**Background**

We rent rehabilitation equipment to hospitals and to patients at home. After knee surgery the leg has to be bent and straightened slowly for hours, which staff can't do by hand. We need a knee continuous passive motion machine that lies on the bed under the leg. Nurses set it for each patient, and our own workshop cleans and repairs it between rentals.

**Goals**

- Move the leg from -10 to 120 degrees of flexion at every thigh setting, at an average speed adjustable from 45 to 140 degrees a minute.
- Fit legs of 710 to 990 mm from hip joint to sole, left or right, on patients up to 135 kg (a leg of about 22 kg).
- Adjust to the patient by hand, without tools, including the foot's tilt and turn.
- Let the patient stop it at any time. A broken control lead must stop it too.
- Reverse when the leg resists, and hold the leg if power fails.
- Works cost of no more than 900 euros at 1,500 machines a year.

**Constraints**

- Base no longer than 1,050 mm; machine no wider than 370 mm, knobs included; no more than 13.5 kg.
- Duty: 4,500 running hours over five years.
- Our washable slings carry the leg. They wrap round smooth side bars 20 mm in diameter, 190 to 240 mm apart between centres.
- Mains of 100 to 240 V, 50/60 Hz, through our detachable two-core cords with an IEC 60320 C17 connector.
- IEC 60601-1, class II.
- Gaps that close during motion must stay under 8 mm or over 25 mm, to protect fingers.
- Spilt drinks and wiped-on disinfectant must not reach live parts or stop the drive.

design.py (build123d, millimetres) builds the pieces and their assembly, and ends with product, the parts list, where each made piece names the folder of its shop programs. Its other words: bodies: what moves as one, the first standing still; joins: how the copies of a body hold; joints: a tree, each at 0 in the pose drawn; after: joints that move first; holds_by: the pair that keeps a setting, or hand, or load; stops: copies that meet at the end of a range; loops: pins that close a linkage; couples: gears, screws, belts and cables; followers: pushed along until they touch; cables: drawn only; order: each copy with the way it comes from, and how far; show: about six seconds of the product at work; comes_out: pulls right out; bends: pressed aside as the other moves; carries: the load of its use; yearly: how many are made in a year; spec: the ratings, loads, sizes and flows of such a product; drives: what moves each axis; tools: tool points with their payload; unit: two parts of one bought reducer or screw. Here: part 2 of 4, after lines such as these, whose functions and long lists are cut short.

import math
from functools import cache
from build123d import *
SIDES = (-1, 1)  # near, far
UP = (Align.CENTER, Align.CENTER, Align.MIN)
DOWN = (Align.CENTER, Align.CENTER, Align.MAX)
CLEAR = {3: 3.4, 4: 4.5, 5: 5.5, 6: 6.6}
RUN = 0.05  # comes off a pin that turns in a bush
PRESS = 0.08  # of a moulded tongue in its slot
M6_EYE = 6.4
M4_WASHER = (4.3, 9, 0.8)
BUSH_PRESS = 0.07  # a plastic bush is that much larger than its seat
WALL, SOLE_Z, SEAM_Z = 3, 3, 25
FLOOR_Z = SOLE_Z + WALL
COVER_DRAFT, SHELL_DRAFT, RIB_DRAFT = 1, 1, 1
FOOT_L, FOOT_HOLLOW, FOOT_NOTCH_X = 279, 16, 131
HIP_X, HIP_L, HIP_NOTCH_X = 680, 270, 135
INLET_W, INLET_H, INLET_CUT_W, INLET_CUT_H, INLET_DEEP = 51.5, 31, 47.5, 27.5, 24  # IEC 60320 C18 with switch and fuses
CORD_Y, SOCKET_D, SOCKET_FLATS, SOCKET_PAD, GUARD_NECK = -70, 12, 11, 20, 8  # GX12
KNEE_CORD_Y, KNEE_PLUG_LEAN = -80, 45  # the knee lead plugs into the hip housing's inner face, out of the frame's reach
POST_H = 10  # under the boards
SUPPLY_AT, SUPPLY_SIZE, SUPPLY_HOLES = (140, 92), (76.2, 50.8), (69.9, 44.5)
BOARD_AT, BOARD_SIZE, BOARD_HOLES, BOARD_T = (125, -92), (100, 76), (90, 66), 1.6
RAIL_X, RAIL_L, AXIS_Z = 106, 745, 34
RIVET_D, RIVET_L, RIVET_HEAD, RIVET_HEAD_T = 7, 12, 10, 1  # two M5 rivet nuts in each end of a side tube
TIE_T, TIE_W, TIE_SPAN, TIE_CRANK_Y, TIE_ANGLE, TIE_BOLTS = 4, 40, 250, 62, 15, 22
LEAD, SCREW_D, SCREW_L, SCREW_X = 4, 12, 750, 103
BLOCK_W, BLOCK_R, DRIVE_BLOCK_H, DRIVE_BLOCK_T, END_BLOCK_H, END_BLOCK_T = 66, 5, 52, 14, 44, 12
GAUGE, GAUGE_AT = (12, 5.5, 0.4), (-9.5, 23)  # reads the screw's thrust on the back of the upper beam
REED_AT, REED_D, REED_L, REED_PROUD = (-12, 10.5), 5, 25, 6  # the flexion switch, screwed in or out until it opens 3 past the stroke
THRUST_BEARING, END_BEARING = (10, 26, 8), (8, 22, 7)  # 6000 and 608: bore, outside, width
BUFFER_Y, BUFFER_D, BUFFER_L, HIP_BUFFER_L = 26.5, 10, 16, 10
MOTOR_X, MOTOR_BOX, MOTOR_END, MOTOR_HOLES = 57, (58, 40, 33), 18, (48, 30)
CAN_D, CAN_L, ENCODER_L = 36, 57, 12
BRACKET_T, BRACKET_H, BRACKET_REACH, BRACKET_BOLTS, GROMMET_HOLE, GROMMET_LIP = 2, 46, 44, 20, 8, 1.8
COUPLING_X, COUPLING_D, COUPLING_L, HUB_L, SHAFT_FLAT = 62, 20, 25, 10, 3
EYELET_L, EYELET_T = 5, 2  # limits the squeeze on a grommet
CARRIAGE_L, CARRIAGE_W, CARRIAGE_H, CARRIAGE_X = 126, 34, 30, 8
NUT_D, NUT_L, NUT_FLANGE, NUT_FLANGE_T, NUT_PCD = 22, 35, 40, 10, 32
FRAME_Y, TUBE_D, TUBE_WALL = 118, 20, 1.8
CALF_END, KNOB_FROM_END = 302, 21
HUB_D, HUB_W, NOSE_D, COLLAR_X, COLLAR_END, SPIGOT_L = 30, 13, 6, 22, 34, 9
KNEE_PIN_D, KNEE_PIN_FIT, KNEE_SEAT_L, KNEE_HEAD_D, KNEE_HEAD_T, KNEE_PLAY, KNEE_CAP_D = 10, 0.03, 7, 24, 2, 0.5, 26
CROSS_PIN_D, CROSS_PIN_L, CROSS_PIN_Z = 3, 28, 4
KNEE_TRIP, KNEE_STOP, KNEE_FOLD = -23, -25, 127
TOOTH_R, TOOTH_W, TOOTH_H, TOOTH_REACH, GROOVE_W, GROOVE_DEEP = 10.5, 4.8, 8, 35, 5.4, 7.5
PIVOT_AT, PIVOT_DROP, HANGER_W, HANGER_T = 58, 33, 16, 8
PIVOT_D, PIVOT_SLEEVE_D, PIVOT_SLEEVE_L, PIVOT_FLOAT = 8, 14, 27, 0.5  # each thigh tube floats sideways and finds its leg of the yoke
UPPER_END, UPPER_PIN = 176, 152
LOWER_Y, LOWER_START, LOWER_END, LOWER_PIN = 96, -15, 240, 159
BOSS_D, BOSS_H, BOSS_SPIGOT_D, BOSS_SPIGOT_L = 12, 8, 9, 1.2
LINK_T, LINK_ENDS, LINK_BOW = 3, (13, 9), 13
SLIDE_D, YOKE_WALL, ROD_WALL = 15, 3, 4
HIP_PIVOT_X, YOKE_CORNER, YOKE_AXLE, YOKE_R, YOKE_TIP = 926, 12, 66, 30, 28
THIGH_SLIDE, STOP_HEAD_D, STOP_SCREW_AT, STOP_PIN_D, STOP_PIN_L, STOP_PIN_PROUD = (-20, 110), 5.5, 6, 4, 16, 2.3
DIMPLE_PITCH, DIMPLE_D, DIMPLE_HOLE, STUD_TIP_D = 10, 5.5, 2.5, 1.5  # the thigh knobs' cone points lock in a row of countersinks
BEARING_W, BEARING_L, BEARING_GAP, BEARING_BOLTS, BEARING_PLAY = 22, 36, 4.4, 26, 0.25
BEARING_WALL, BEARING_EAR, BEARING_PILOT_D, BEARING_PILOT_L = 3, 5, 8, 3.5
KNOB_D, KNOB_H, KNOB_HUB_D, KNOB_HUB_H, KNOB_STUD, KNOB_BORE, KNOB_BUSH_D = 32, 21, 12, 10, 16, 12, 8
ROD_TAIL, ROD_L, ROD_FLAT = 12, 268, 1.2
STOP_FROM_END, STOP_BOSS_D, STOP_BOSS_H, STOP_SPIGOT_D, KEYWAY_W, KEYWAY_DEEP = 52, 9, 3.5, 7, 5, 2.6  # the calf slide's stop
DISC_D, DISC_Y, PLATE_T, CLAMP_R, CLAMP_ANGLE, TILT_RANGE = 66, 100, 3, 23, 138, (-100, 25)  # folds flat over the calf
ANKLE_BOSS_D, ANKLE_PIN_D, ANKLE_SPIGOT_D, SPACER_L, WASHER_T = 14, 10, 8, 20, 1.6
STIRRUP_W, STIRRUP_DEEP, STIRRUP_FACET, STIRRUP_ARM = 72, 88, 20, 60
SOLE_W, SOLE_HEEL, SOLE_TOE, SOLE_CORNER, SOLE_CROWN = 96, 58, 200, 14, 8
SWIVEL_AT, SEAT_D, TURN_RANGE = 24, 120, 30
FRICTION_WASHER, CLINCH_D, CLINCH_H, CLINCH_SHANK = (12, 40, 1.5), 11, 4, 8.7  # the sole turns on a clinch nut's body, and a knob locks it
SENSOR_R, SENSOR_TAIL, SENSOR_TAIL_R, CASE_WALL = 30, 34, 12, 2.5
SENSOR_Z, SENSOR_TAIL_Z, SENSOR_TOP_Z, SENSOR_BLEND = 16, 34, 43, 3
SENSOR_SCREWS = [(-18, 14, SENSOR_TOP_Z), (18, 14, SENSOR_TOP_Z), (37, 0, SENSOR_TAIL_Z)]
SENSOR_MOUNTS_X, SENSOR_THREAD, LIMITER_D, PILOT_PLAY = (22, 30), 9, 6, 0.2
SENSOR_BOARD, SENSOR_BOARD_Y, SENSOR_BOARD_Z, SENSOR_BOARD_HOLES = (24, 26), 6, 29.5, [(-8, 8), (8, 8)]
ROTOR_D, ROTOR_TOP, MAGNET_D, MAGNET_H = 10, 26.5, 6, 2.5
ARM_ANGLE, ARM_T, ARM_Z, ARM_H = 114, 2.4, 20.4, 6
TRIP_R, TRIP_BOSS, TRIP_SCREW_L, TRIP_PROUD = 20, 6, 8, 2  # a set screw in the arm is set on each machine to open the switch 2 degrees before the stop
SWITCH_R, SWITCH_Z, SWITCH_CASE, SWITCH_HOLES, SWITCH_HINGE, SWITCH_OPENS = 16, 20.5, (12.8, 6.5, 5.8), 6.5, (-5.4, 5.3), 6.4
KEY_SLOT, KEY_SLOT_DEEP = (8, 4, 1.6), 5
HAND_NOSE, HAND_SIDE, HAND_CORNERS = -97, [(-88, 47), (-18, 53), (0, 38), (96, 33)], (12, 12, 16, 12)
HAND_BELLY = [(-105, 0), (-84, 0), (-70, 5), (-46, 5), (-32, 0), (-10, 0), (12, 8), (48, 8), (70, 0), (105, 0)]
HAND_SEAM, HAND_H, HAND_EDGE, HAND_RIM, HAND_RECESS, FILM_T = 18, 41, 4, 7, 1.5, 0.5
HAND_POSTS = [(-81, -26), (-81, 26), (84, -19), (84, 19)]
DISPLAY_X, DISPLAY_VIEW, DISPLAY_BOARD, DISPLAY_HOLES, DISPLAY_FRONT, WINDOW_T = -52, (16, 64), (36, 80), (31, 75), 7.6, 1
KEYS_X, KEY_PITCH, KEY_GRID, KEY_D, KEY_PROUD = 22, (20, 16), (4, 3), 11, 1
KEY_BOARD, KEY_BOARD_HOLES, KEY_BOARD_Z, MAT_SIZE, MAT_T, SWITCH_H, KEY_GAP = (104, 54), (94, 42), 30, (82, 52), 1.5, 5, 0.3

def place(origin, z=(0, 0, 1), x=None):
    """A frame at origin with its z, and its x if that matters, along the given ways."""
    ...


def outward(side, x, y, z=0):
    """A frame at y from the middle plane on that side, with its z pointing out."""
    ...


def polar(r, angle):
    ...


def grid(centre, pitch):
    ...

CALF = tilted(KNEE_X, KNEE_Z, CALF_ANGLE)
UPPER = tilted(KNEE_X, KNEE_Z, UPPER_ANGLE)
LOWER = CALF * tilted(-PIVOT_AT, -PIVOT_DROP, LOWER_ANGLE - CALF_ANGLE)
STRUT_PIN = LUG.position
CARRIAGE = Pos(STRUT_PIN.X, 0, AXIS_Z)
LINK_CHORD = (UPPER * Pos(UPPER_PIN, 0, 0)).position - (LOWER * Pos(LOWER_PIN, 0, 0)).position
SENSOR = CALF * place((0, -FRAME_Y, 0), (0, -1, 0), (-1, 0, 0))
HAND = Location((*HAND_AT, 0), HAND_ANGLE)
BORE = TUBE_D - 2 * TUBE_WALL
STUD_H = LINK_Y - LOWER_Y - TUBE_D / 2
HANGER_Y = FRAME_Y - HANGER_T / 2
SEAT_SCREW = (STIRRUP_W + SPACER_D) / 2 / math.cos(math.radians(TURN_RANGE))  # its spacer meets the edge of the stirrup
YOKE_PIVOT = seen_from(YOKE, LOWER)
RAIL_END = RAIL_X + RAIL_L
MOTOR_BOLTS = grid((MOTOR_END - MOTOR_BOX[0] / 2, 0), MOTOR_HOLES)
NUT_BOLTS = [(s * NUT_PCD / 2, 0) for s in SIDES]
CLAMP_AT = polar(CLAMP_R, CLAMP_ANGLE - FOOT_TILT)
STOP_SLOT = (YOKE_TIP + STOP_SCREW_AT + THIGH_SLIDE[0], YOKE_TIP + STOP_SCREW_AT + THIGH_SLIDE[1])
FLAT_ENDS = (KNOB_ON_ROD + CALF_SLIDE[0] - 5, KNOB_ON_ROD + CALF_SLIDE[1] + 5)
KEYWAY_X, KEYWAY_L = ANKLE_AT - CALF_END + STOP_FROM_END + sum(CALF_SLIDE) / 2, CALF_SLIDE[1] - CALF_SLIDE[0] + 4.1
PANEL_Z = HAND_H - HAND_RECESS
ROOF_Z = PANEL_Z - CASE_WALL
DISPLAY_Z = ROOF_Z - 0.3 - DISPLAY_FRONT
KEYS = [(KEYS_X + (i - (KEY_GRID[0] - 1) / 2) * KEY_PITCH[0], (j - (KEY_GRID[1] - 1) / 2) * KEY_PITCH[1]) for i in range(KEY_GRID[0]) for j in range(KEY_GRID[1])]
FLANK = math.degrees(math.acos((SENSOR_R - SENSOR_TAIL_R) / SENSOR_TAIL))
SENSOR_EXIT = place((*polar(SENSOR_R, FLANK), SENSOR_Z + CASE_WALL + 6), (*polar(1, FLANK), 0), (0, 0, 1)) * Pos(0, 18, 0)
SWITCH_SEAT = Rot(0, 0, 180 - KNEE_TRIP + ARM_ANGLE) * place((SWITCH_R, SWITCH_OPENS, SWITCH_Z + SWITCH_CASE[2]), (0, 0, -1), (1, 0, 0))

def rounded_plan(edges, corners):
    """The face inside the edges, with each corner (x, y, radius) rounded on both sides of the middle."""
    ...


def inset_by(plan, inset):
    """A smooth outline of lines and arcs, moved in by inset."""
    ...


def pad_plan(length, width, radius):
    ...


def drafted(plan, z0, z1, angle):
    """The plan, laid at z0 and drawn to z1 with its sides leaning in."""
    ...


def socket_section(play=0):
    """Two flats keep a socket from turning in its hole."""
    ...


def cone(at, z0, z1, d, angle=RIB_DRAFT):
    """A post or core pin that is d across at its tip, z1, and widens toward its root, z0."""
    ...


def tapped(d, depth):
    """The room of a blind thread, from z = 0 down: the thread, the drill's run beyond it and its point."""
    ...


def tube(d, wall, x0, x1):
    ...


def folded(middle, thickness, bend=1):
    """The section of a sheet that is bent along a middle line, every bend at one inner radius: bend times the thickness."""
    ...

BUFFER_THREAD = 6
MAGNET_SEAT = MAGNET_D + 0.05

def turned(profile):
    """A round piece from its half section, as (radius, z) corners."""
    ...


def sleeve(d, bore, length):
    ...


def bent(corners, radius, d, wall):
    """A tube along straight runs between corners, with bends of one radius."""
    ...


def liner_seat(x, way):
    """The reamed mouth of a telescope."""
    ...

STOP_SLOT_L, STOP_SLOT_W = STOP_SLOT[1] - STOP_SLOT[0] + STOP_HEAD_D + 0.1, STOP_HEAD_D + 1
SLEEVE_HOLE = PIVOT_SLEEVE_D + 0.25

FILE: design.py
def make_near_thigh_tube():
    """The lower thigh tube, from its pivot toward the hip; +z is its outer side and -y its underside."""
    with BuildPart() as lower:
        add(tube(TUBE_D, TUBE_WALL, LOWER_START, LOWER_END))
        add(liner_seat(LOWER_END, -1), mode=Mode.SUBTRACT)
        Cylinder(SLEEVE_HOLE / 2, 2 * TUBE_D, mode=Mode.SUBTRACT)
        with BuildSketch():
            with Locations((LOWER_PIN, 0), (LOWER_END - KNOB_FROM_END, 0)):
                Circle(BOSS_SPIGOT_D / 2)
        extrude(amount=TUBE_D, mode=Mode.SUBTRACT)
        with BuildSketch(Plane.XZ):  # the head of the yoke's stop screw runs in it
            with Locations((sum(STOP_SLOT) / 2, 0)):
                SlotOverall(STOP_SLOT_L, STOP_SLOT_W)
        extrude(amount=TUBE_D, mode=Mode.SUBTRACT)
    return lower.part


def make_far_thigh_tube():
    with BuildPart() as lower:
        add(mirror(make_near_thigh_tube(), Plane.XZ, mode=Mode.PRIVATE))
    return lower.part


def boss_profile(height, d=BOSS_D, spigot_d=BOSS_SPIGOT_D):
    """Outside of a boss that stands on a tube at z = 0, from its spigot up."""
    r, spigot = d / 2, spigot_d / 2 - 0.05
    return [(spigot, -BOSS_SPIGOT_L), (spigot, 0), (r, 0), (r, height - 0.3), (r - 0.3, height)]


def make_boss():
    return turned([(3, -BOSS_SPIGOT_L), *boss_profile(BOSS_H), (3, BOSS_H)])


def make_stop_boss():
    return turned([(2, -BOSS_SPIGOT_L), *boss_profile(STOP_BOSS_H, STOP_BOSS_D, STOP_SPIGOT_D), (2, STOP_BOSS_H)])


STUD_THREAD = 10


def make_link_stud():
    with BuildPart() as stud:
        add(turned([(0, -BOSS_SPIGOT_L), *boss_profile(STUD_H), (0, STUD_H)]))
        with Locations((0, 0, STUD_H)):
            add(tapped(6, STUD_THREAD), mode=Mode.SUBTRACT)
    return stud.part


def make_pivot_sleeve():
    return sleeve(PIVOT_SLEEVE_D, PIVOT_D + 2, PIVOT_SLEEVE_L)


def make_hanger():
    """The lug under the calf tube that the lower thigh tube turns on."""
    with BuildPart() as hanger:
        with BuildSketch():
            Circle(HANGER_W / 2)
            Rectangle(HANGER_W, PIVOT_DROP - TUBE_D / 2, align=(Align.CENTER, Align.MIN))
            Circle(3, mode=Mode.SUBTRACT)
        extrude(amount=HANGER_T)
    return hanger.part


@cache
def knuckle_casting():
    """Half a knee hinge: the disc and its half-round neck lie on the +z side of the tube's axis, which is x."""
    with BuildPart() as casting:
        with Locations(place((8, 0, 0), (1, 0, 0))):
            Cylinder(TUBE_D / 2, COLLAR_X - 8, align=UP)
        split(bisect_by=Plane.XY.offset(0.5))
        with BuildSketch():  # the collar's nose tapers, so that the other half folds past it
            Polygon((HUB_D / 2 + 1, 0), (HUB_D / 2 + 1, NOSE_D / 2), (COLLAR_X, TUBE_D / 2), (COLLAR_END, TUBE_D / 2), (COLLAR_END, BORE / 2 - 0.15),
                    (COLLAR_END + SPIGOT_L - 1, BORE / 2 - 0.15), (COLLAR_END + SPIGOT_L, BORE / 2 - 1), (COLLAR_END + SPIGOT_L, 0), align=None)
        revolve(axis=Axis.X)
        with Locations((0, 0, 0.5)):
            disc = Cylinder(HUB_D / 2, HUB_W - 0.5, align=UP, rotation=(0, 0, 180), mode=Mode.PRIVATE)
        add(fillet_top(disc, 1))
        fillet(casting.edges().filter_by(GeomType.BSPLINE).sort_by(SortBy.LENGTH)[-1], 0.8)  # blends the neck into the disc
    return casting.part


def fillet_top(solid, radius):
    return solid.fillet(radius, solid.faces().sort_by(Axis.Z)[-1].edges())


def groove_ends(side):
    """Where the centres of the groove's round ends lie on that side's calf knuckle."""
    return sorted((side * (KNEE_STOP - TOOTH_REACH), side * (KNEE_FOLD + TOOTH_REACH)))


def stop_groove(side):
    return arc_slot(TOOTH_R, *groove_ends(side), GROOVE_W)


def stop_tooth():
    """Its ends have the radius of the groove's, and bear over their whole width."""
    with BuildSketch() as tooth:
        add(arc_slot(TOOTH_R, 180 - TOOTH_REACH, 180 + TOOTH_REACH, GROOVE_W))
        Circle(TOOTH_R + TOOTH_W / 2, mode=Mode.INTERSECT)
        Circle(TOOTH_R - TOOTH_W / 2, mode=Mode.SUBTRACT)
    return tooth.sketch


def calf_knuckle(side):
    with BuildPart() as knuckle:
        add(knuckle_casting())
        Cylinder(KNEE_PIN_D / 2 + 1, 3 * HUB_W, mode=Mode.SUBTRACT)
        with BuildSketch(Plane.XY.offset(0.5)):
            add(stop_groove(side))
        extrude(amount=GROOVE_DEEP, mode=Mode.SUBTRACT)
    return knuckle.part


def make_calf_knuckle():
    """The near one, which carries the sensor."""
    with BuildPart() as knuckle:
        add(calf_knuckle(-1))
        with Locations(*[(x, 0, TUBE_D / 2) for x in SENSOR_MOUNTS_X]):
            add(tapped(4, SENSOR_THREAD), mode=Mode.SUBTRACT)
    return knuckle.part


def make_far_calf_knuckle():
    return calf_knuckle(1)


def make_thigh_knuckle():
    """One piece serves both sides; the stop tooth is cast on it."""
    with BuildPart() as knuckle:
        add(knuckle_casting())
        with BuildSketch(Plane.XY.offset(0.5)):
            add(stop_tooth())
        extrude(amount=-TOOTH_H)
        Cylinder(KNEE_PIN_D / 2, 3 * HUB_W, mode=Mode.SUBTRACT)
        with Locations((0, 0, CROSS_PIN_Z)):
            Cylinder(CROSS_PIN_D / 2, HUB_D + 2, rotation=(90, 0, 0), mode=Mode.SUBTRACT)
    return knuckle.part


KNEE_HEAD_Z = HUB_W + KNEE_PLAY


def make_knee_pin():
    """A cross pin holds it in the thigh knuckle, and so clocks the slot that drives the sensor's rotor."""
    r, head_r, top = (KNEE_PIN_D - KNEE_PIN_FIT) / 2, KNEE_HEAD_D / 2, KNEE_HEAD_Z + KNEE_HEAD_T
    with BuildPart() as pin:
        add(turned([(0, -0.5 - KNEE_SEAT_L), (r - 0.5, -0.5 - KNEE_SEAT_L), (r, -KNEE_SEAT_L), (r, KNEE_HEAD_Z), (head_r, KNEE_HEAD_Z), (head_r, top - 0.5), (head_r - 0.5, top), (0, top)]))
        with BuildSketch(Plane.XY.offset(top)):
            RectangleRounded(*KEY_SLOT)
        extrude(amount=-KEY_SLOT_DEEP, mode=Mode.SUBTRACT)
        with Locations((0, 0, -CROSS_PIN_Z)):
            Cylinder(CROSS_PIN_D / 2, KNEE_PIN_D + 2, rotation=(90, 0, 0), mode=Mode.SUBTRACT)
    return pin.part


def make_knee_cap():
    """A soft cap; a bead on its stem grips the knuckle's bore."""
    stem = KNEE_PIN_D / 2 + 0.05
    with BuildPart() as cap:
        Cone(KNEE_CAP_D / 2, KNEE_CAP_D / 2 - 0.1, 2, align=UP)
        fillet(cap.edges().sort_by(Axis.Z)[-1], 1.5)
        add(turned([(0, 0), (0, -5), (stem - 0.2, -5), (stem + 0.25, -3.5), (stem, -2), (stem, 0)]))
        add(cone((0, 0), -5, 0, KNEE_PIN_D - 3), mode=Mode.SUBTRACT)
    return cap.part


def make_curved_link():
    chord, (big, small) = LINK_CHORD.length, LINK_ENDS
    lean = 2 * math.degrees(math.atan2(2 * LINK_BOW, chord))
    mean = (big + small) / 2
    lower = lambda turn: polar(big, lean + turn)
    upper = lambda turn: Vector(chord, 0) + polar(small, turn - lean)
    with BuildPart() as link:
        with BuildSketch():
            with BuildLine():
                ThreePointArc(lower(87), (chord / 2, LINK_BOW + mean), upper(87))
                ThreePointArc(upper(87), upper(0), upper(-87))
                ThreePointArc(upper(-87), (chord / 2, LINK_BOW - mean), lower(-87))
                ThreePointArc(lower(-87), lower(180), lower(87))
            make_face()
            with Locations((0, 0), (chord, 0)):
                Circle(PIVOT_D / 2 + 1, mode=Mode.SUBTRACT)
        extrude(amount=LINK_T)
    return link.part


YOKE_TIP_X = YOKE_PIVOT.X + YOKE_TIP
YOKE_HALF = [(0, YOKE_AXLE, 0), (-YOKE_CORNER, LOWER_Y, YOKE_PIVOT.Z), (YOKE_TIP_X, LOWER_Y, YOKE_PIVOT.Z)]
YOKE_PATH = [(x, -y, z) for x, y, z in YOKE_HALF[::-1]] + YOKE_HALF
YOKE_STOPS = [place((YOKE_TIP_X + STOP_SCREW_AT, s * LOWER_Y, YOKE_PIVOT.Z - SLIDE_D / 2), (0, 0, -1)) for s in SIDES]
DIMPLES = [outward(s, YOKE_PIVOT.X + LOWER_END - KNOB_FROM_END - length, LOWER_Y + SLIDE_D / 2, YOKE_PIVOT.Z)
           for s in SIDES for length in range(THIGH_SLIDE[0], THIGH_SLIDE[1] + 1, DIMPLE_PITCH)]


def make_hip_yoke():
    with BuildPart() as yoke:
        add(bent(YOKE_PATH, YOKE_R, SLIDE_D, YOKE_WALL))
        Cylinder(STOP_PIN_D / 2, SLIDE_D + 2, mode=Mode.SUBTRACT)
        with Locations(*YOKE_STOPS):
            Cylinder(1.5, SLIDE_D / 2, align=DOWN, mode=Mode.SUBTRACT)
        with Locations(*DIMPLES):
            CounterSinkHole(DIMPLE_HOLE / 2, DIMPLE_D / 2, SLIDE_D / 2, 90)
    return yoke.part


BEARING_H = SEAM_Z - FLOOR_Z - TIE_T
BEARING_BORE = SLIDE_D + BEARING_PLAY
BEARING_EYES = [(s * BEARING_BOLTS / 2, 0) for s in SIDES]
LIMITER_HOLE = LIMITER_D + 0.05
EAR_POCKET, EAR_POCKETS = (6, 3.5, 1), grid((0, 0), (BEARING_BOLTS, 14))


def make_hip_bearing():
    """The lower half, cored out from below; the axle's axis is y. Two steel sleeves take the screws' load and dowel it, and a pilot finds its hole in the tongue."""
    tip = -BEARING_H - BEARING_PILOT_L
    with BuildPart() as bearing:
        add(drafted(pad_plan(BEARING_L - 0.6, BEARING_W - 0.6, 2), 0, -BEARING_H, -1))
        with BuildPart(mode=Mode.SUBTRACT):
            add(drafted(pad_plan(BEARING_L - 5, BEARING_W - 5, 1), -BEARING_H, -BEARING_WALL, 1))
            Cylinder(BEARING_BORE / 2 + BEARING_WALL, BEARING_W, rotation=(90, 0, 0), mode=Mode.SUBTRACT)
            add([cone(at, 0, -BEARING_H, LIMITER_D + 4) for at in BEARING_EYES], mode=Mode.SUBTRACT)
            add(drafted(pad_plan(BEARING_BOLTS, 2, 0.5), -BEARING_H, 0, -1), mode=Mode.SUBTRACT)
        add(cone((0, 0), 0, tip, BEARING_PILOT_D, 0.5))
        chamfer(bearing.edges().sort_by(Axis.Z)[0], 0.5)
        add(cone((0, 0), tip, -BEARING_BORE / 2 - BEARING_WALL, BEARING_PILOT_D / 2), mode=Mode.SUBTRACT)
        Cylinder(BEARING_BORE / 2, BEARING_W + 2, rotation=(90, 0, 0), mode=Mode.SUBTRACT)
        add([cone(at, -BEARING_H, 0, LIMITER_HOLE, 0.5) for at in BEARING_EYES], mode=Mode.SUBTRACT)
    return bearing.part


def make_hip_bearing_cap():
    with BuildPart() as cap:
        with BuildSketch(Plane.XZ):
            Circle(BEARING_BORE / 2 + BEARING_WALL)
            Rectangle(BEARING_L, 2 * BEARING_EAR)
            Circle(BEARING_BORE / 2, mode=Mode.SUBTRACT)
        extrude(amount=BEARING_W, both=True)
        add(drafted(pad_plan(BEARING_L - 0.6, BEARING_W - 0.6, 2), 0, 20, 1), mode=Mode.INTERSECT)
        add([cone(at, 20, BEARING_EAR, M4_WASHER[1] + 0.4) for at in BEARING_EYES], mode=Mode.SUBTRACT)
        add([cone(at, BEARING_EAR, 0, LIMITER_HOLE, 0.5) for at in BEARING_EYES], mode=Mode.SUBTRACT)
        add([drafted(Pos(*at) * pad_plan(*EAR_POCKET), 0, BEARING_EAR / 2, 1) for at in EAR_POCKETS], mode=Mode.SUBTRACT)
    return cap.part


# Foot support


def make_slide_rod():
    """From the ankle toward the knee; the knob's stud bears on the flat, and the stop screw runs in the keyway underneath."""
    with BuildPart() as rod:
        add(tube(SLIDE_D, ROD_WALL, -ROD_TAIL, ROD_L))
        with Locations((FLAT_ENDS[0], 0, SLIDE_D / 2 - ROD_FLAT)):
            Box(FLAT_ENDS[1] - FLAT_ENDS[0], SLIDE_D, 5, align=(Align.MIN, Align.CENTER, Align.MIN), mode=Mode.SUBTRACT)
        with BuildSketch(Plane.XY.offset(-SLIDE_D / 2)):
            with Locations((KEYWAY_X, 0)):
                SlotOverall(KEYWAY_L, KEYWAY_W)
        extrude(amount=KEYWAY_DEEP, mode=Mode.SUBTRACT)
        Cylinder(ANKLE_SPIGOT_D / 2, SLIDE_D + 2, rotation=(90, 0, 0), mode=Mode.SUBTRACT)
    return rod.part


ANKLE_BODY = FRAME_Y - SLIDE_D / 2 - DISC_Y - PLATE_T
ANKLE_JOURNAL = 2 * PLATE_T + 0.5
ANKLE_THREAD = 10.5


def make_ankle_boss():
    """z = 0 is the shoulder for the disc, and +z points at the foot."""
    spigot, body, journal = ANKLE_SPIGOT_D / 2 - 0.05, ANKLE_BOSS_D / 2, (ANKLE_PIN_D - 0.1) / 2
    with BuildPart() as boss:
        add(turned([(0, -ANKLE_BODY - SLIDE_D + 1), (spigot, -ANKLE_BODY - SLIDE_D + 1), (spigot, -ANKLE_BODY), (body, -ANKLE_BODY), (body, 0), (journal, 0),
                    (journal, ANKLE_JOURNAL - 0.3), (journal - 0.3, ANKLE_JOURNAL), (0, ANKLE_JOURNAL)]))
        with Locations((0, 0, ANKLE_JOURNAL)):
            add(tapped(6, ANKLE_THREAD), mode=Mode.SUBTRACT)
    return boss.part


def arc_slot(r, start, end, width):
    with BuildSketch() as slot:
        SlotArc(Edge.make_three_point_arc(polar(r, start), polar(r, (start + end) / 2), polar(r, end)), width)
    return slot.sketch


def make_ankle_disc():
    with BuildPart() as disc:
        with BuildSketch():
            Circle(DISC_D / 2)
            Circle(ANKLE_PIN_D / 2, mode=Mode.SUBTRACT)
            add(arc_slot(CLAMP_R, CLAMP_ANGLE + TILT_RANGE[0] + 0.6, CLAMP_ANGLE + TILT_RANGE[1] - 0.6, CLEAR[6]), mode=Mode.SUBTRACT)
        extrude(amount=PLATE_T)
    return disc.part


STIRRUP_HALF = [(PLATE_T / 2 - STIRRUP_DEEP, DISC_Y - PLATE_T / 2 - STIRRUP_FACET), (PLATE_T / 2 - STIRRUP_DEEP + STIRRUP_FACET, DISC_Y - PLATE_T / 2), (STIRRUP_W, DISC_Y - PLATE_T / 2)]
SWIVEL_HOLE = CLINCH_D + 0.3
STIRRUP_LINE = [(x, -y) for x, y in STIRRUP_HALF[::-1]] + STIRRUP_HALF
STIRRUP_BACK = [(x, SWIVEL_AT + s * STIRRUP_W / 2) for x, s in ((-STIRRUP_ARM, -1), (-STIRRUP_DEEP - 1, -1), (-STIRRUP_DEEP - 1, 1), (-STIRRUP_ARM, 1))]


def tangent_point(point, r, turn):
    """Where a line from the point touches a circle about the origin."""
    return polar(r, math.degrees(math.atan2(point[1], point[0]) + turn * math.acos(r / math.hypot(*point))))


STIRRUP_EDGE = [tangent_point(STIRRUP_BACK[0], STIRRUP_W / 2, 1), tangent_point(STIRRUP_BACK[-1], STIRRUP_W / 2, -1)]


def make_stirrup():
    """The U-bracket of the foot; the ankle's axis is y."""
    with BuildPart() as stirrup:
        with BuildSketch():
            add(folded(STIRRUP_LINE, PLATE_T))
        extrude(amount=STIRRUP_W, both=True)
        with BuildSketch(Plane.XZ):
            with BuildLine():
                Polyline(STIRRUP_EDGE[0], *STIRRUP_BACK, STIRRUP_EDGE[1])
                ThreePointArc(STIRRUP_EDGE[0], (STIRRUP_W / 2, 0), STIRRUP_EDGE[1])
            make_face()
            Circle(ANKLE_PIN_D / 2, mode=Mode.SUBTRACT)
            with Locations(CLAMP_AT):
                Circle(3, mode=Mode.SUBTRACT)
        extrude(amount=FRAME_Y, both=True, mode=Mode.INTERSECT)
        with BuildSketch(Plane((-STIRRUP_DEEP, 0, SWIVEL_AT), x_dir=(0, 0, 1), z_dir=(1, 0, 0))):
            Circle(SWIVEL_HOLE / 2)
        extrude(amount=PLATE_T, mode=Mode.SUBTRACT)
    return stirrup.part


def make_sole_seat():
    with BuildPart() as sole_seat:
        with BuildSketch():
            Circle(SEAT_D / 2)
            Circle(CLINCH_SHANK / 2, mode=Mode.SUBTRACT)
            with Locations((SEAT_SCREW, 0)):
                Circle(M6_EYE / 2, mode=Mode.SUBTRACT)
        extrude(amount=PLATE_T)
    return sole_seat.part


def make_sole_plate():
    """From the heel at -x to the toes."""
    half = SOLE_W / 2
    with BuildPart() as sole:
        with BuildSketch() as outline:
            with BuildLine():
                ThreePointArc((SOLE_TOE - SOLE_CROWN, -half), (SOLE_TOE, 0), (SOLE_TOE - SOLE_CROWN, half))
                ThreePointArc((SOLE_CROWN - SOLE_HEEL, -half), (-SOLE_HEEL, 0), (SOLE_CROWN - SOLE_HEEL, half))
                for s in SIDES:
                    Line((SOLE_CROWN - SOLE_HEEL, s * half), (SOLE_TOE - SOLE_CROWN, s * half))
            make_face()
            fillet(outline.vertices(), SOLE_CORNER)
            with Locations((0, 0), (SEAT_SCREW, 0)):
                Circle(M6_EYE / 2, mode=Mode.SUBTRACT)
        extrude(amount=PLATE_T)
    return sole.part


# Knee sensor: z points out from the calf tube's axis, x toward the ankle and y down

SENSOR_SEAM = SENSOR_Z + CASE_WALL
SENSOR_BOARD_POSTS = [(x, y + SENSOR_BOARD_Y) for x, y in SENSOR_BOARD_HOLES]
SWITCH_POSTS = [tuple((SWITCH_SEAT * Pos(s * SWITCH_HOLES / 2, 0)).position)[:2] for s in SIDES]


def sensor_plan(inset=0):
    r, tail = SENSOR_R - inset, SENSOR_TAIL_R - inset
    end = lambda s: Vector(SENSOR_TAIL, 0) + polar(tail, s * FLANK)
    with BuildSketch() as plan:
        with BuildLine():
            ThreePointArc(polar(r, FLANK), (-r, 0), polar(r, -FLANK))
            ThreePointArc(end(1), (SENSOR_TAIL + tail, 0), end(-1))
            for s in SIDES:
                Line(polar(r, s * FLANK), end(s))
        make_face()
    return plan.sketch


@cache
def sensor_body(inset=0):
    """A low tail, and a drum over the rotor, the limit switch and the board."""
    with BuildPart() as body:
        add(fillet_top(drafted(sensor_plan(inset), SENSOR_SEAM, SENSOR_TAIL_Z - inset, 1.5), 3.5 - inset))
        add(fillet_top(cone((0, 0), SENSOR_SEAM, SENSOR_TOP_Z - inset, 2 * (SENSOR_R - inset) - 2.6, 1.5), 4 - inset))
        if not inset:
            fillet(body.edges().filter_by(GeomType.CIRCLE).filter_by(lambda e: abs(e.center().Z - SENSOR_TAIL_Z) < 0.01 and e.radius > SENSOR_TAIL_R), SENSOR_BLEND)
    return body.part


def sensor_notch(reach=6):
    """The cord guard's notch, open to the rim."""
    with BuildPart() as notch:
        with BuildSketch(Plane(SENSOR_EXIT).offset(-5)):
            Circle(GUARD_NECK / 2 + 0.1)
            Polygon((0, GUARD_NECK / 2 + 0.1), (-8, GUARD_NECK / 2 + 0.4), (-8, -GUARD_NECK / 2 - 0.4), (0, -GUARD_NECK / 2 - 0.1), align=None)
        extrude(amount=reach)
    return notch.part


def make_sensor_cover():
    with BuildPart() as sensor_cover:
        add(sensor_body())
        add([sensor_body(CASE_WALL), sensor_notch()], mode=Mode.SUBTRACT)
        with Locations(*SENSOR_SCREWS):
            Cylinder(1.3, 2 * CASE_WALL, mode=Mode.SUBTRACT)
    return sensor_cover.part


def make_sensor_base():
    """Its ring lies on the calf knuckle's disc and is centred by the knee pin's head; two screws in steel sleeves hold it to the collar."""
    with BuildPart() as base:
        add(drafted(sensor_plan(), SENSOR_SEAM, SENSOR_Z, 1.5))
        add(cone((0, 0), SENSOR_Z, HUB_W, HUB_D - 2))
        add([cone((x, 0), SENSOR_Z, TUBE_D / 2 - 1.5, LIMITER_D + 4) for x in SENSOR_MOUNTS_X])
        add([cone(at, SENSOR_Z, SENSOR_Z - 1.5, 3.8) for at in SWITCH_POSTS])
        Cylinder(TUBE_D / 2, 100, rotation=(0, 90, 0), mode=Mode.SUBTRACT)
        posts = [((x, y), z - CASE_WALL, 4.4, 1.55, 9) for x, y, z in SENSOR_SCREWS] + [(at, SENSOR_BOARD_Z, 4.4, 1.55, 7) for at in SENSOR_BOARD_POSTS]
        for at, top, d, pilot, deep in posts + [(at, SWITCH_Z, 3.8, 1.2, SWITCH_Z - SENSOR_Z) for at in SWITCH_POSTS]:
            add(cone(at, SENSOR_SEAM, top, d, 0.5))
            add(cone(at, top, top - deep, pilot, 0.5), mode=Mode.SUBTRACT)
        add(cone((0, 0), HUB_W, SENSOR_SEAM, KNEE_HEAD_D + PILOT_PLAY, 0.5), mode=Mode.SUBTRACT)
        add([cone((x, 0), 8, SENSOR_SEAM, LIMITER_HOLE, 0.5) for x in SENSOR_MOUNTS_X], mode=Mode.SUBTRACT)
    return base.part


ARM = Rot(0, 0, ARM_ANGLE)
TRIP_TIP = ARM * place((TRIP_R, 0, ARM_Z + ARM_H / 2), (0, -1, 0))


def arm_plan():
    with BuildSketch() as plan:
        with Locations((0, -TRIP_PROUD)):
            Rectangle(TRIP_R, ARM_T, align=(Align.MIN, Align.MAX))
            with Locations((TRIP_R, 0)):
                RectangleRounded(TRIP_BOSS, TRIP_BOSS, 0.5, align=(Align.CENTER, Align.MAX))
    return plan.sketch


def sensor_rotor_moulding():
    seat = KNEE_HEAD_Z + KNEE_HEAD_T
    with BuildPart() as rotor:
        add([cone((0, 0), ARM_Z, z, ROTOR_D) for z in (seat, ROTOR_TOP)])
        with BuildSketch(Plane.XY.offset(seat)):
            RectangleRounded(KEY_SLOT[0] + PRESS, KEY_SLOT[1] + PRESS, KEY_SLOT[2] + PRESS / 2)
        extrude(amount=0.5 - KEY_SLOT_DEEP)
        chamfer(rotor.faces().sort_by(Axis.Z)[0].edges(), 0.4)
        add(drafted(ARM * arm_plan(), ARM_Z, ARM_Z + ARM_H, 0.5))
        add([cone((0, 0), ROTOR_TOP, ROTOR_TOP - MAGNET_H, MAGNET_SEAT, 0.5), cone((0, 0), ROTOR_TOP, seat + 2, MAGNET_D - 1)], mode=Mode.SUBTRACT)
    return rotor.part


def make_sensor_rotor():
    """Turns with the knee pin: it holds the magnet under the board's chip, and the screw in its arm meets the limit switch's lever."""
    with BuildPart() as rotor:
        add(sensor_rotor_moulding())
        with Locations(TRIP_TIP):
            Cylinder(1.5, TRIP_PROUD + TRIP_BOSS, align=UP, mode=Mode.SUBTRACT)
    return rotor.part


# Hand control: x runs from its head to its cord


@cache
def hand_plan(inset=0):
    with BuildLine() as outline:
        ThreePointArc((HAND_SIDE[0][0], -HAND_SIDE[0][1]), (HAND_NOSE, 0), HAND_SIDE[0])
        Polyline(*HAND_SIDE, *[(x, -y) for x, y in HAND_SIDE[::-1]])
    return inset_by(rounded_plan(outline.edges(), [(*at, r) for at, r in zip(HAND_SIDE, HAND_CORNERS)]), inset)


@cache
def hand_top_body(inset=0):
    return fillet_top(drafted(hand_plan(inset), HAND_SEAM, HAND_H - inset - HAND_RECESS * bool(inset), 2), HAND_EDGE - inset)


@cache
def hand_bottom_body(inset=0):
    """The underside arches between three pads."""
    with BuildPart() as body:
        with BuildSketch(Plane.XZ) as side:
            Polygon(*[(x, z + inset) for x, z in HAND_BELLY], (HAND_BELLY[-1][0], 30), (HAND_BELLY[0][0], 30), align=None)
            fillet(side.vertices().filter_by(lambda v: abs(v.X) < 100), 20)
        extrude(amount=70, both=True)
        add(drafted(hand_plan(inset), HAND_SEAM, -1, 4), mode=Mode.INTERSECT)
    return body.part


def hand_cord_hole(reach=10):
    return place((HAND_SIDE[-1][0] - 6, 0, HAND_SEAM), (1, 0, 0)) * Cylinder(GUARD_NECK / 2 + 0.1, reach, align=UP, mode=Mode.PRIVATE)


DISPLAY_POSTS = grid((DISPLAY_X, 0), DISPLAY_HOLES)
KEY_BOARD_POSTS = grid((KEYS_X, 0), KEY_BOARD_HOLES)
WINDOW = (DISPLAY_VIEW[0] + 8, DISPLAY_VIEW[1] + 8)
HAND_POST_Z = HAND_SEAM + 4


def make_hand_top():
    with BuildPart() as top:
        add(hand_top_body())
        add([hand_top_body(CASE_WALL), hand_cord_hole(), drafted(hand_plan(HAND_RIM), PANEL_Z, HAND_H + 1, -10)], mode=Mode.SUBTRACT)
        for posts, z, d, pilot in ((HAND_POSTS, HAND_POST_Z, 6, 2.1), (KEY_BOARD_POSTS, KEY_BOARD_Z, 4.4, 1.6), (DISPLAY_POSTS, DISPLAY_Z, 4.4, 1.6)):
            for at in posts:
                add(cone(at, ROOF_Z + 0.5, z, d, 0.5))
                add(cone(at, z, ROOF_Z, pilot, 0.5), mode=Mode.SUBTRACT)
        with BuildSketch(Plane.XY.offset(PANEL_Z)):
            with Locations(*KEYS):
                Circle(KEY_D / 2 + 0.4)
            with Locations((DISPLAY_X, 0)):
                RectangleRounded(DISPLAY_VIEW[0] + 2, DISPLAY_VIEW[1] + 2, 1)
        extrude(amount=-CASE_WALL, mode=Mode.SUBTRACT)
        with BuildSketch(Plane.XY.offset(PANEL_Z)):
            with Locations((DISPLAY_X, 0)):
                RectangleRounded(WINDOW[0] + 0.4, WINDOW[1] + 0.4, 2.2)
        extrude(amount=-WINDOW_T, mode=Mode.SUBTRACT)
    return top.part


def hand_tower_bore(at):
    return cone(at, -1, HAND_POST_Z - 2, 6.2)


def make_hand_bottom():
    with BuildPart() as bottom:
        add(hand_bottom_body())
        add([hand_bottom_body(CASE_WALL), hand_cord_hole()], mode=Mode.SUBTRACT)
        for at in HAND_POSTS:
            add(cone(at, 0, HAND_POST_Z, 9.5) - (Pos(*at, 0) * Cylinder(8, 20, mode=Mode.PRIVATE) - hand_bottom_body(CASE_WALL / 2)))
            add(hand_tower_bore(at), mode=Mode.SUBTRACT)
        with Locations(*HAND_POSTS):
            Cylinder(1.6, 2 * HAND_POST_Z, mode=Mode.SUBTRACT)
    return bottom.part


def make_key_film():
    with BuildPart() as film:
        with BuildSketch():
            add(hand_plan(HAND_RIM + 0.3))
            with Locations(*KEYS):
                Circle(KEY_D / 2 + 0.4, mode=Mode.SUBTRACT)
            with Locations((DISPLAY_X, 0)):
                RectangleRounded(*DISPLAY_VIEW, 1.5, mode=Mode.SUBTRACT)
        extrude(amount=FILM_T)
    return film.part


def make_window():
    with BuildPart() as window:
        with BuildSketch():
            RectangleRounded(*WINDOW, 2)
        extrude(amount=WINDOW_T)
    return window.part


def make_key_mat():
    """Keys on a skin whose skirt stands on the key board."""
    with BuildPart() as mat:
        with BuildSketch(Plane.XY.offset(KEY_BOARD_Z)):
            with Locations((KEYS_X, 0)):
                RectangleRounded(*MAT_SIZE, 4)
        extrude(amount=ROOF_Z - KEY_BOARD_Z, taper=1)
        with BuildSketch(Plane.XY.offset(KEY_BOARD_Z)):
            with Locations((KEYS_X, 0)):
                RectangleRounded(MAT_SIZE[0] - 2 * MAT_T, MAT_SIZE[1] - 2 * MAT_T, 4 - MAT_T)
        extrude(amount=ROOF_Z - KEY_BOARD_Z - MAT_T, taper=1, mode=Mode.SUBTRACT)
        for at in KEYS:
            add(fillet_top(cone(at, ROOF_Z, PANEL_Z + FILM_T + KEY_PROUD, KEY_D), 0.8))
            add(cone(at, ROOF_Z - MAT_T, KEY_BOARD_Z + SWITCH_H + KEY_GAP, 4))
    return mat.part

def board(size, holes, hole_d):
    with BuildPart() as board:
        with BuildSketch():
            RectangleRounded(*size, 2)
            with Locations(*holes):
                Circle(hole_d / 2, mode=Mode.SUBTRACT)
        extrude(amount=BOARD_T)
    return board.part


def make_main_board():
    return board(BOARD_SIZE, grid((0, 0), BOARD_HOLES), 3.2)


def make_key_board():
    return board(KEY_BOARD, grid((0, 0), KEY_BOARD_HOLES), 2.7)


def make_sensor_board():
    return board(SENSOR_BOARD, SENSOR_BOARD_HOLES, 2.7)


# Bought parts

BUTTON_HEADS = {4: (7.6, 2.2, 2.5), 5: (9.5, 2.75, 3), 6: (10.5, 3.3, 4)}  # ISO 7380: across, high, key
TAPPING_HEADS = {1.7: (3.2, 1.4), 2.2: (4.2, 1.8), 2.9: (5.5, 2.4), 3.5: (6.6, 2.9)}
NUT_SIZES = {6: (10, 5.2, 7)}  # ISO 7040: across flats, hexagon, height


def shank(d, length):
    return [(0, -length), (d * 0.39, -length), (d / 2, d * 0.11 - length), (d / 2, 0)]


def with_socket(screw, top, key, depth):
    with BuildPart() as keyed:
        add(screw)
        with BuildSketch(Plane.XY.offset(top)):
            RegularPolygon(key / 2, 6, major_radius=False)
        extrude(amount=-depth, mode=Mode.SUBTRACT)
    return keyed.part


def dome(across, high):
    return [(across / 2, 0), (across / 2, 0.2 * high), (across * 0.42, 0.55 * high), (across * 0.32, 0.82 * high), (across * 0.22, high), (0, high)]


def make_button_screw(d, length):
    across, high, key = BUTTON_HEADS[d]
    return with_socket(turned(shank(d, length) + dome(across, high)), high, key, 0.6 * high)


def make_cap_screw(length, d=4, across=7):
    return with_socket(turned(shank(d, length) + [(across / 2, 0), (across / 2, 0.9 * d), (0.45 * across, d), (0, d)]), d, 0.5 * d + 1, 0.55 * d)


def make_set_screw(d, length):
    return with_socket(turned(shank(d, length) + [(0, 0)]), 0, d / 2, 2)


def make_tapping_screw(d, length):
    across, high = TAPPING_HEADS[d]
    with BuildPart() as screw:
        add(turned([(0, -length), (d * 0.1, -length), (d / 2, 0.8 * d - length), (d / 2, 0), (across / 2, 0), (across / 2, 0.58 * high), (across / 3, high), (0, high)]))
        with Locations(Location((0, 0, high)), Location((0, 0, high), 90)):
            Box(across / 2, d / 5, high, mode=Mode.SUBTRACT)
    return screw.part


def make_shoulder_screw(d, length, thread, thread_l, head):
    """Low domed head; the shoulder seats at z = 0."""
    high = 0.4 * d
    return with_socket(turned(shank(thread, thread_l) + [((d - RUN) / 2, 0), ((d - RUN) / 2, length)] + [(r, length + z) for r, z in dome(head, high)]), length + high, d / 2, 0.6 * high)


def hex_nut(d, flats, height):
    with BuildPart() as nut:
        with BuildSketch():
            RegularPolygon(flats / 2, 6, major_radius=False)
            Circle(d / 2, mode=Mode.SUBTRACT)
        extrude(amount=height)
    return nut.part


def ring(bore, d, height):
    return turned([(bore / 2, 0), (d / 2, 0), (d / 2, height), (bore / 2, height)])


def make_lock_nut(d):
    flats, hexagon, height = NUT_SIZES[d]
    with BuildPart() as nut:
        add([hex_nut(d, flats, hexagon), ring(d, 0.9 * flats, height)])
    return nut.part


def make_bush(bore, length, flange):
    """The flange lies on z = 0, and the body goes down."""
    r = (bore + 2 + BUSH_PRESS) / 2
    return turned([(bore / 2, 1 - length), (r - 0.3, 1 - length), (r, 1.6 - length), (r, 0), (flange / 2, 0), (flange / 2, 1), (bore / 2, 1)])


def make_tube_plug(d, bore, is_open=False):
    """Three ribs grip the tube's bore; an open one guards a cable."""
    body, tip = bore / 2 - 1, bore / 2 + 0.04
    ribs = [point for z in (-6, -4, -2) for point in ((body, z), (tip, z + 0.4), (tip, z + 0.9), (body, z + 0.9))]
    head = [(body - 0.8, 2)] if is_open else [(0, 2), (0, 0), (body - 0.8, 0)]
    return turned([*head, (body - 0.8, -6), *ribs, (body, 0), (d / 2, 0), (d / 2, 1.2), (d / 2 - 1, 2)])


def make_knob(bore, depth):
    """The moulding of a lobed knob, round its stud or bush; its hub's face lies at z = 0."""
    with BuildPart() as knob:
        with BuildSketch(Plane.XY.offset(KNOB_HUB_H)) as lobes:
            Circle(KNOB_D / 2)
            with PolarLocations(KNOB_D / 2 + 2.4, 7):
                Circle(4.2, mode=Mode.SUBTRACT)
            fillet(lobes.vertices(), 2)
        extrude(amount=KNOB_H - KNOB_HUB_H)
        add(turned([(0, KNOB_HUB_H), (KNOB_D / 2 - 2, KNOB_HUB_H), (KNOB_D / 2 + 0.5, KNOB_HUB_H + 2.5), (KNOB_D / 2 + 0.5, KNOB_H - 3.5), (KNOB_D / 2 - 3, KNOB_H - 0.6), (0, KNOB_H)]), mode=Mode.INTERSECT)
        Cylinder(KNOB_HUB_D / 2, KNOB_HUB_H, align=UP)
        Cylinder(bore / 2, depth, align=UP, mode=Mode.SUBTRACT)
    return knob.part


def make_knob_bush():
    """Its closed end shows bright in the knob's face."""
    r = KNOB_BUSH_D / 2
    return turned([(3, 0), (r, 0), (r, KNOB_H - 0.2), (0, KNOB_H - 0.2), (0, KNOB_BORE), (3, KNOB_BORE)])


def make_knob_stud():
    return turned(shank(6, KNOB_STUD) + [(3, KNOB_BORE), (0, KNOB_BORE)])


def make_cone_stud():
    tip = STUD_TIP_D / 2
    return turned([(0, -KNOB_STUD), (tip, -KNOB_STUD), (3, 3 - tip - KNOB_STUD), (3, KNOB_BORE), (0, KNOB_BORE)])


def make_rivet_nut():
    r = RIVET_D / 2
    return turned([(2.8, RIVET_HEAD_T), (2.8, -6.5), (2.5, -6.5), (2.5, -RIVET_L), (r - 0.4, -RIVET_L), (r, 0.4 - RIVET_L), (r, 0), (RIVET_HEAD / 2, 0), (RIVET_HEAD / 2, RIVET_HEAD_T)])


def make_clinch_nut():
    return turned([(3, -0.9), (CLINCH_SHANK / 2, -0.9), (CLINCH_SHANK / 2, 0), (CLINCH_D / 2, 0), (CLINCH_D / 2, CLINCH_H), (3, CLINCH_H)])


def round_pin(d, length, edge):
    with BuildPart() as pin:
        Cylinder(d / 2, length, align=UP)
        chamfer(pin.edges().filter_by(GeomType.CIRCLE), edge)
    return pin.part


def make_ball_screw():
    """Its ends are machined to order; the shoulder for the thrust bearing lies at z = 0."""
    end = SCREW_L + END_BEARING[2]
    with BuildPart() as screw:
        add(turned([(0, -26), (3.6, -26), (4, -25.6), (4, -16), (5, -16), (5, 0), (SCREW_D / 2, 0), (SCREW_D / 2, SCREW_L), (4, SCREW_L),
                    (4, end), (3.8, end), (3.8, end + 0.9), (4, end + 0.9), (4, end + 3), (0, end + 3)]))
        with Locations((SHAFT_FLAT + 4, 0, -22)):
            Box(8, 8, 9, mode=Mode.SUBTRACT)
    return screw.part


def make_ball_nut():
    with BuildPart() as nut:
        Cylinder(NUT_FLANGE / 2, NUT_FLANGE_T, align=DOWN)
        Box(NUT_FLANGE, CARRIAGE_H, NUT_FLANGE_T, align=DOWN, mode=Mode.INTERSECT)
        Cylinder(NUT_D / 2, NUT_L - NUT_FLANGE_T, align=UP)
        chamfer(nut.edges().sort_by(Axis.Z)[-1], 0.8)
        Hole(SCREW_D / 2 + 0.2)
        with Locations(*NUT_BOLTS, *[polar(NUT_PCD / 2, 45 + 90 * k) for k in range(4)]):
            Cylinder(CLEAR[4] / 2, NUT_FLANGE_T, align=DOWN, mode=Mode.SUBTRACT)
    return nut.part


def make_bearing_ring(size, inner):
    bore, outside, width = size
    split_d = bore + 0.32 * (outside - bore)
    return ring(bore, split_d, width) if inner else ring(split_d + 0.1, outside, width)


def make_circlip(bore, d, thickness):
    with BuildPart() as clip:
        add(ring(bore, d, thickness))
        Box(d, d / 5, 3 * thickness, align=(Align.MIN, Align.CENTER, Align.CENTER), mode=Mode.SUBTRACT)
    return clip.part


def make_coupling():
    """A jaw coupling: two hubs, each with a set screw, and a rubber spider between them."""
    with BuildPart() as coupling:
        add(ring(8, COUPLING_D, COUPLING_L))
        for z in (HUB_L - 0.6, COUPLING_L - HUB_L):
            with Locations((0, 0, z)):
                add(ring(COUPLING_D - 3, COUPLING_D, 0.6), mode=Mode.SUBTRACT)
        with Locations(*[place((0, 0, z), (1, 0, 0)) for z in (HUB_L / 2, COUPLING_L - HUB_L / 2)]):
            Cylinder(2, COUPLING_D, align=UP, mode=Mode.SUBTRACT)
    return coupling.part


ENCODER_AT = (MOTOR_END - MOTOR_BOX[0] - CAN_L - ENCODER_L / 2, 0, 0.5 - CAN_D / 2)


def make_gearmotor():
    """Worm gearbox, motor and encoder; the mounting face lies at z = 0 and the motor toward -x."""
    length, width, height = MOTOR_BOX
    with BuildPart() as motor:
        with Locations((MOTOR_END - length / 2, 0)):
            Box(length, width, height, align=DOWN)
        fillet(motor.edges().filter_by(Axis.Z), 3)
        Cylinder(6.5, 1, align=UP)
        with Locations(place((MOTOR_END - length, 0, ENCODER_AT[2]), (-1, 0, 0))):
            Cylinder(CAN_D / 2, CAN_L, align=UP)
            Cylinder(CAN_D / 2 - 1, CAN_L + ENCODER_L, align=UP)
        with Locations(ENCODER_AT):  # one keyed socket for the motor and the encoder
            Box(6, 16, CAN_D / 2 + 2, align=UP)
        Cylinder(4.05, 2 * height, mode=Mode.SUBTRACT)
        with Locations(*MOTOR_BOLTS):
            Cylinder(2, 6, align=DOWN, mode=Mode.SUBTRACT)
    return motor.part


def make_motor_shaft():
    with BuildPart() as shaft:
        add(turned([(0, -MOTOR_BOX[2]), (4, -MOTOR_BOX[2]), (4, 14.6), (3.6, 15), (0, 15)]))
        with Locations((SHAFT_FLAT + 4, 0, 9)):
            Box(8, 8, 12, mode=Mode.SUBTRACT)
    return shaft.part


def make_grommet():
    top = 2 * GROMMET_LIP + BRACKET_T
    return turned([(2.5, 0), (6, 0), (6, GROMMET_LIP), (4, GROMMET_LIP), (4, top - GROMMET_LIP), (6, top - GROMMET_LIP), (6, top), (2.5, top)])


def make_eyelet():
    return turned([(2.1, 0), (2.5, 0), (2.5, EYELET_L), (5.5, EYELET_L), (5.5, EYELET_L + EYELET_T), (2.1, EYELET_L + EYELET_T)])


def make_buffer(length):
    return turned(shank(4, BUFFER_THREAD) + [(BUFFER_D / 2, 0), (BUFFER_D / 2, length - 1), (BUFFER_D / 2 - 1, length), (0, length)])


def make_spring_pin(d, length):
    """ISO 8752, as fitted; it is half a millimetre larger before it is driven in."""
    with BuildPart() as pin:
        add(round_pin(d, length, 0.1 * d))
        Cylinder(0.3 * d, length, align=UP, mode=Mode.SUBTRACT)
        with Locations((0, d / 2)):
            Box(0.5, d, length, align=UP, mode=Mode.SUBTRACT)
    return pin.part


def make_rubber_foot():
    return turned([(0, -SOLE_Z), (8.4, -SOLE_Z), (10, 0), (0, 0)])


KNEE_GUARD, HAND_GUARD, GUARD_RIB = (24, 11, 6), (52, 14, 9), 4  # length, root and tip


def make_cord_guard(length, root, tip):
    """The wall's outside lies at z = 0; the case squeezes the neck onto the cord."""
    neck, bore, count = GUARD_NECK / 2 + 0.3, 1.9, length // GUARD_RIB
    ribs = [(root / 2 - (root - tip) / 2 * k / (count - 1) - groove * root, GUARD_RIB * (k + z))
            for k in range(count) for groove, z in ((0, 0), (0.01, 0.7), (0.07, 0.7), (0.07, 1))]
    return turned([(bore, -WALL - 2.3), (5.5, -WALL - 2.3), (5.5, -WALL - 0.3), (neck, -WALL - 0.3), (neck, 0), *ribs, (bore, length)])


def make_socket():
    """GX12 panel socket; the wall's inside lies at z = 0."""
    with BuildPart() as socket:
        add(turned([(0, -6.5), (6, -6.5), (6, -2), (7.5, -2), (7.5, 0), (0, 0)]))
        extrude(socket_section(), amount=10.5)
        with Locations((0, 0, 1)):
            Cylinder(4.8, 10, align=UP, mode=Mode.SUBTRACT)
    return socket.part


PLUG_L, ELBOW_Z, ELBOW_L = 52, 18, 40
PLUG_NOSE = [(0, 1.5), (4.7, 1.5), (4.7, 10.5), (SOCKET_D / 2, 10.5), (SOCKET_D / 2, 6), (7.5, 6), (7.5, 14), (6, 14)]


def make_plug():
    ribs = [(4.8 - 0.25 * k - groove, 34 + 3 * k + z) for k in range(6) for groove, z in ((0, 0), (0.1, 2), (0.8, 2), (0.8, 3))]
    return turned(PLUG_NOSE + [(6, 30), *ribs, (2.1, PLUG_L), (2.1, 20), (0, 20)])


def make_angle_plug():
    """Its boot points along x."""
    with BuildPart() as plug:
        add(turned(PLUG_NOSE + [(6, ELBOW_Z + 4), (4.5, ELBOW_Z + 5.5), (0, ELBOW_Z + 5.5)]))
        with Locations(place((0, 0, ELBOW_Z), (1, 0, 0))):
            add(turned([(0, 0), (3.9, 0), (3.9, 9), (5, 9), (5, 18), (3.5, ELBOW_L), (2.1, ELBOW_L), (2.1, 10), (0, 10)]))
    return plug.part


def make_inlet():
    """Two-pole inlet, fuse drawer and rocker in one snap-in frame."""
    with BuildPart() as inlet:
        with BuildSketch():
            RectangleRounded(INLET_W, INLET_H, 2)
        extrude(amount=3)
        with BuildSketch():
            RectangleRounded(INLET_CUT_W - 0.4, INLET_CUT_H - 0.4, 2.3)
        extrude(amount=-INLET_DEEP)
        with BuildSketch(Plane.XY.offset(3)):
            Polygon((-21.8, -12.3), (-10.2, -12.3), (-5.2, -7.3), (-5.2, 7.3), (-10.2, 12.3), (-21.8, 12.3), align=None)
        extrude(amount=-16.5, mode=Mode.SUBTRACT)
        with Locations((-15.5, -7, -14), (-15.5, 7, -14)):
            Box(4, 2, 15.5, align=UP)
        with BuildSketch(Plane.XY.offset(3)):
            Rectangle(8, 24)
            Rectangle(7, 23, mode=Mode.SUBTRACT)
            with Locations((14, 0)):
                Rectangle(13.6, 19.8)
                Rectangle(12.6, 18.8, mode=Mode.SUBTRACT)
        extrude(amount=-1.5, mode=Mode.SUBTRACT)
        with BuildSketch(Plane.YZ.offset(14)):
            Polygon((-9.4, 3), (0, 3), (9.4, 3), (9.4, 6), (0, 3.6), align=None)
        extrude(amount=6.3, both=True)
        with Locations((14, -4, -INLET_DEEP), (14, 4, -INLET_DEEP)):
            Box(4.8, 0.8, 16)
        for s in SIDES:  # snaps
            with BuildSketch(Plane.XZ):
                Polygon((s * (INLET_CUT_W / 2 - 0.5), -WALL - 0.1), (s * (INLET_CUT_W / 2 + 0.7), -WALL - 0.1), (s * (INLET_CUT_W / 2 - 0.5), -WALL - 7), align=None)
            extrude(amount=4, both=True)
    return inlet.part


def make_supply():
    with BuildPart() as supply:
        Box(*SUPPLY_SIZE, BOARD_T, align=UP)
        with Locations(*grid((0, 0), SUPPLY_HOLES)):
            Hole(1.6)
        with Locations((8, 2, BOARD_T)):
            Box(21, 15, 23, align=UP)
            Box(15, 28, 20, align=UP)
        with Locations((-20, -10, BOARD_T)):
            Box(10, 12, 16, align=UP)
        with Locations((-12, 10, BOARD_T)):
            Cylinder(6.5, 22, align=UP)
        with Locations((24, -9, BOARD_T), (24, 9, BOARD_T)):
            Cylinder(4.2, 17, align=UP)
        with Locations((-34.5, 0, BOARD_T), (34.5, 0, BOARD_T)):
            Box(6, 12, 9, align=UP)
    return supply.part


def make_display():
    """16 x 2 module; the front of its board lies at z = 0."""
    with BuildPart() as display:
        Box(*DISPLAY_BOARD, BOARD_T, align=DOWN)
        with Locations(*grid((0, 0), DISPLAY_HOLES)):
            Hole(1.25)
        Box(24.3, 71.3, DISPLAY_FRONT, align=UP)
        with Locations((0, 0, DISPLAY_FRONT)):
            Box(DISPLAY_VIEW[0], DISPLAY_VIEW[1], 1, mode=Mode.SUBTRACT)
    return display.part


SWITCH_TAGS, SWITCH_TAG_Y = (-5.08, 0, 5.08), -5  # common, normally open, normally closed


def make_limit_switch():
    """Lies on its side, with the origin between its two holes and the lever toward +y."""
    length, height, thick = SWITCH_CASE
    with BuildPart() as switch:
        with Locations((0, height / 2 - 1.5)):
            Box(length, height, thick, align=UP)
        chamfer(switch.edges().filter_by(Axis.Z), 0.4)
        with Locations(*[(s * SWITCH_HOLES / 2, 0) for s in SIDES]):
            Cylinder(1, thick, align=UP, mode=Mode.SUBTRACT)
        with Locations((*SWITCH_HINGE, thick / 2)):
            Cylinder(0.65, 3.4, mode=Mode.SUBTRACT)
        with Locations(*[(x, SWITCH_TAG_Y, thick / 2) for x in SWITCH_TAGS]):
            Box(0.5, 3.5, 1.2, align=(Align.CENTER, Align.MIN, Align.CENTER))
    return switch.part


def make_thrust_gauge():
    with BuildPart() as gauge:
        Box(*GAUGE, align=DOWN)
    return gauge.part


def make_switch_lever():
    with BuildPart() as lever:
        with Locations(Location((*SWITCH_HINGE, SWITCH_CASE[2] / 2), 12.5)):
            Cylinder(0.6, 3.2)
            Box(10.8, 0.3, 3.2, align=(Align.MIN, Align.CENTER, Align.CENTER))
    return lever.part


# Places

HIP = Pos(HIP_X, 0, 0)
NUT = CARRIAGE * place((CARRIAGE_X, 0, 0), (1, 0, 0), (0, 1, 0))
AXLE = Pos(STRUT_PIN)
THRUST_GAUGE = place((RAIL_X - DRIVE_BLOCK_T, GAUGE_AT[0], AXIS_Z + GAUGE_AT[1]), (1, 0, 0), (0, 1, 0))
REED = place((RAIL_END - REED_PROUD, REED_AT[0], AXIS_Z + REED_AT[1]), (1, 0, 0), (0, 1, 0))
FLAT_UP = Rot(0, 0, 90)
SLEEVE_Y = HANGER_Y - 1 - PIVOT_FLOAT
BOARD_Z = FLOOR_Z + POST_H
SOCKET_SEAT = 7.5 * math.tan(math.radians(COVER_DRAFT))
SOCKET = place((FOOT_L - WALL - SOCKET_SEAT, CORD_Y, SEAM_Z), (1, 0, 0), (0, 1, 0))
KNEE_SOCKET = HIP * place((WALL + SOCKET_SEAT, KNEE_CORD_Y, SEAM_Z), (-1, 0, 0), (0, -1, 0))
KNEE_PLUG = KNEE_SOCKET * Rot(0, 0, 90 - KNEE_PLUG_LEAN)
HAND_EXIT = HAND * place((HAND_SIDE[-1][0], 0, HAND_SEAM), (1, 0, 0))
ROTOR = UPPER * outward(-1, 0, FRAME_Y)
SWITCH = SENSOR * SWITCH_SEAT
SENSOR_PCB = SENSOR * Pos(0, SENSOR_BOARD_Y, SENSOR_BOARD_Z)
STIRRUP_REAR = -FRICTION_WASHER[2] - PLATE_T
KNEES = [CALF * place((0, s * FRAME_Y, 0), (0, s, 0), (-1, 0, 0)) for s in SIDES]
CALF_MOUTHS = [CALF * place((-CALF_END, s * FRAME_Y, 0), (-1, 0, 0), (0, 0, 1)) for s in SIDES]
THIGH_MOUTHS = [LOWER * place((LOWER_END, s * LOWER_Y, 0), (1, 0, 0), (0, s, 0)) for s in SIDES]
CALF_CLAMPS = [CALF * Pos(KNOB_FROM_END - CALF_END, s * FRAME_Y, 0) for s in SIDES]
THIGH_CLAMPS = [LOWER * outward(s, LOWER_END - KNOB_FROM_END, LOWER_Y) for s in SIDES]
CALF_STOPS = [CALF * place((STOP_FROM_END - CALF_END, s * FRAME_Y, -TUBE_D / 2), (0, 0, -1)) for s in SIDES]
CALF_KNOBS = [at * Pos(0, 0, SLIDE_D / 2 - ROD_FLAT + KNOB_STUD) for at in CALF_CLAMPS]
THIGH_KNOBS = [at * Pos(0, 0, (SLIDE_D - DIMPLE_D + STUD_TIP_D) / 2 + KNOB_STUD) for at in THIGH_CLAMPS]
LINK_EYES = [(frame, x, s) for frame, x in ((LOWER, LOWER_PIN), (UPPER, UPPER_PIN)) for s in SIDES]


def on_screw(x, way=1):
    """A frame on the ball screw's axis, with its x across the base."""
    return place((x, 0, AXIS_Z), (way, 0, 0), (0, 1, 0))


def from_below(x, y, z):
    return place((x, y, z), (0, 0, -1))


def upright(y, thickness, x=0, z=0):
    """A frame for a flat piece that stands along the leg, with its middle at y."""
    return place((x, y + thickness / 2, z), (0, -1, 0), (1, 0, 0))
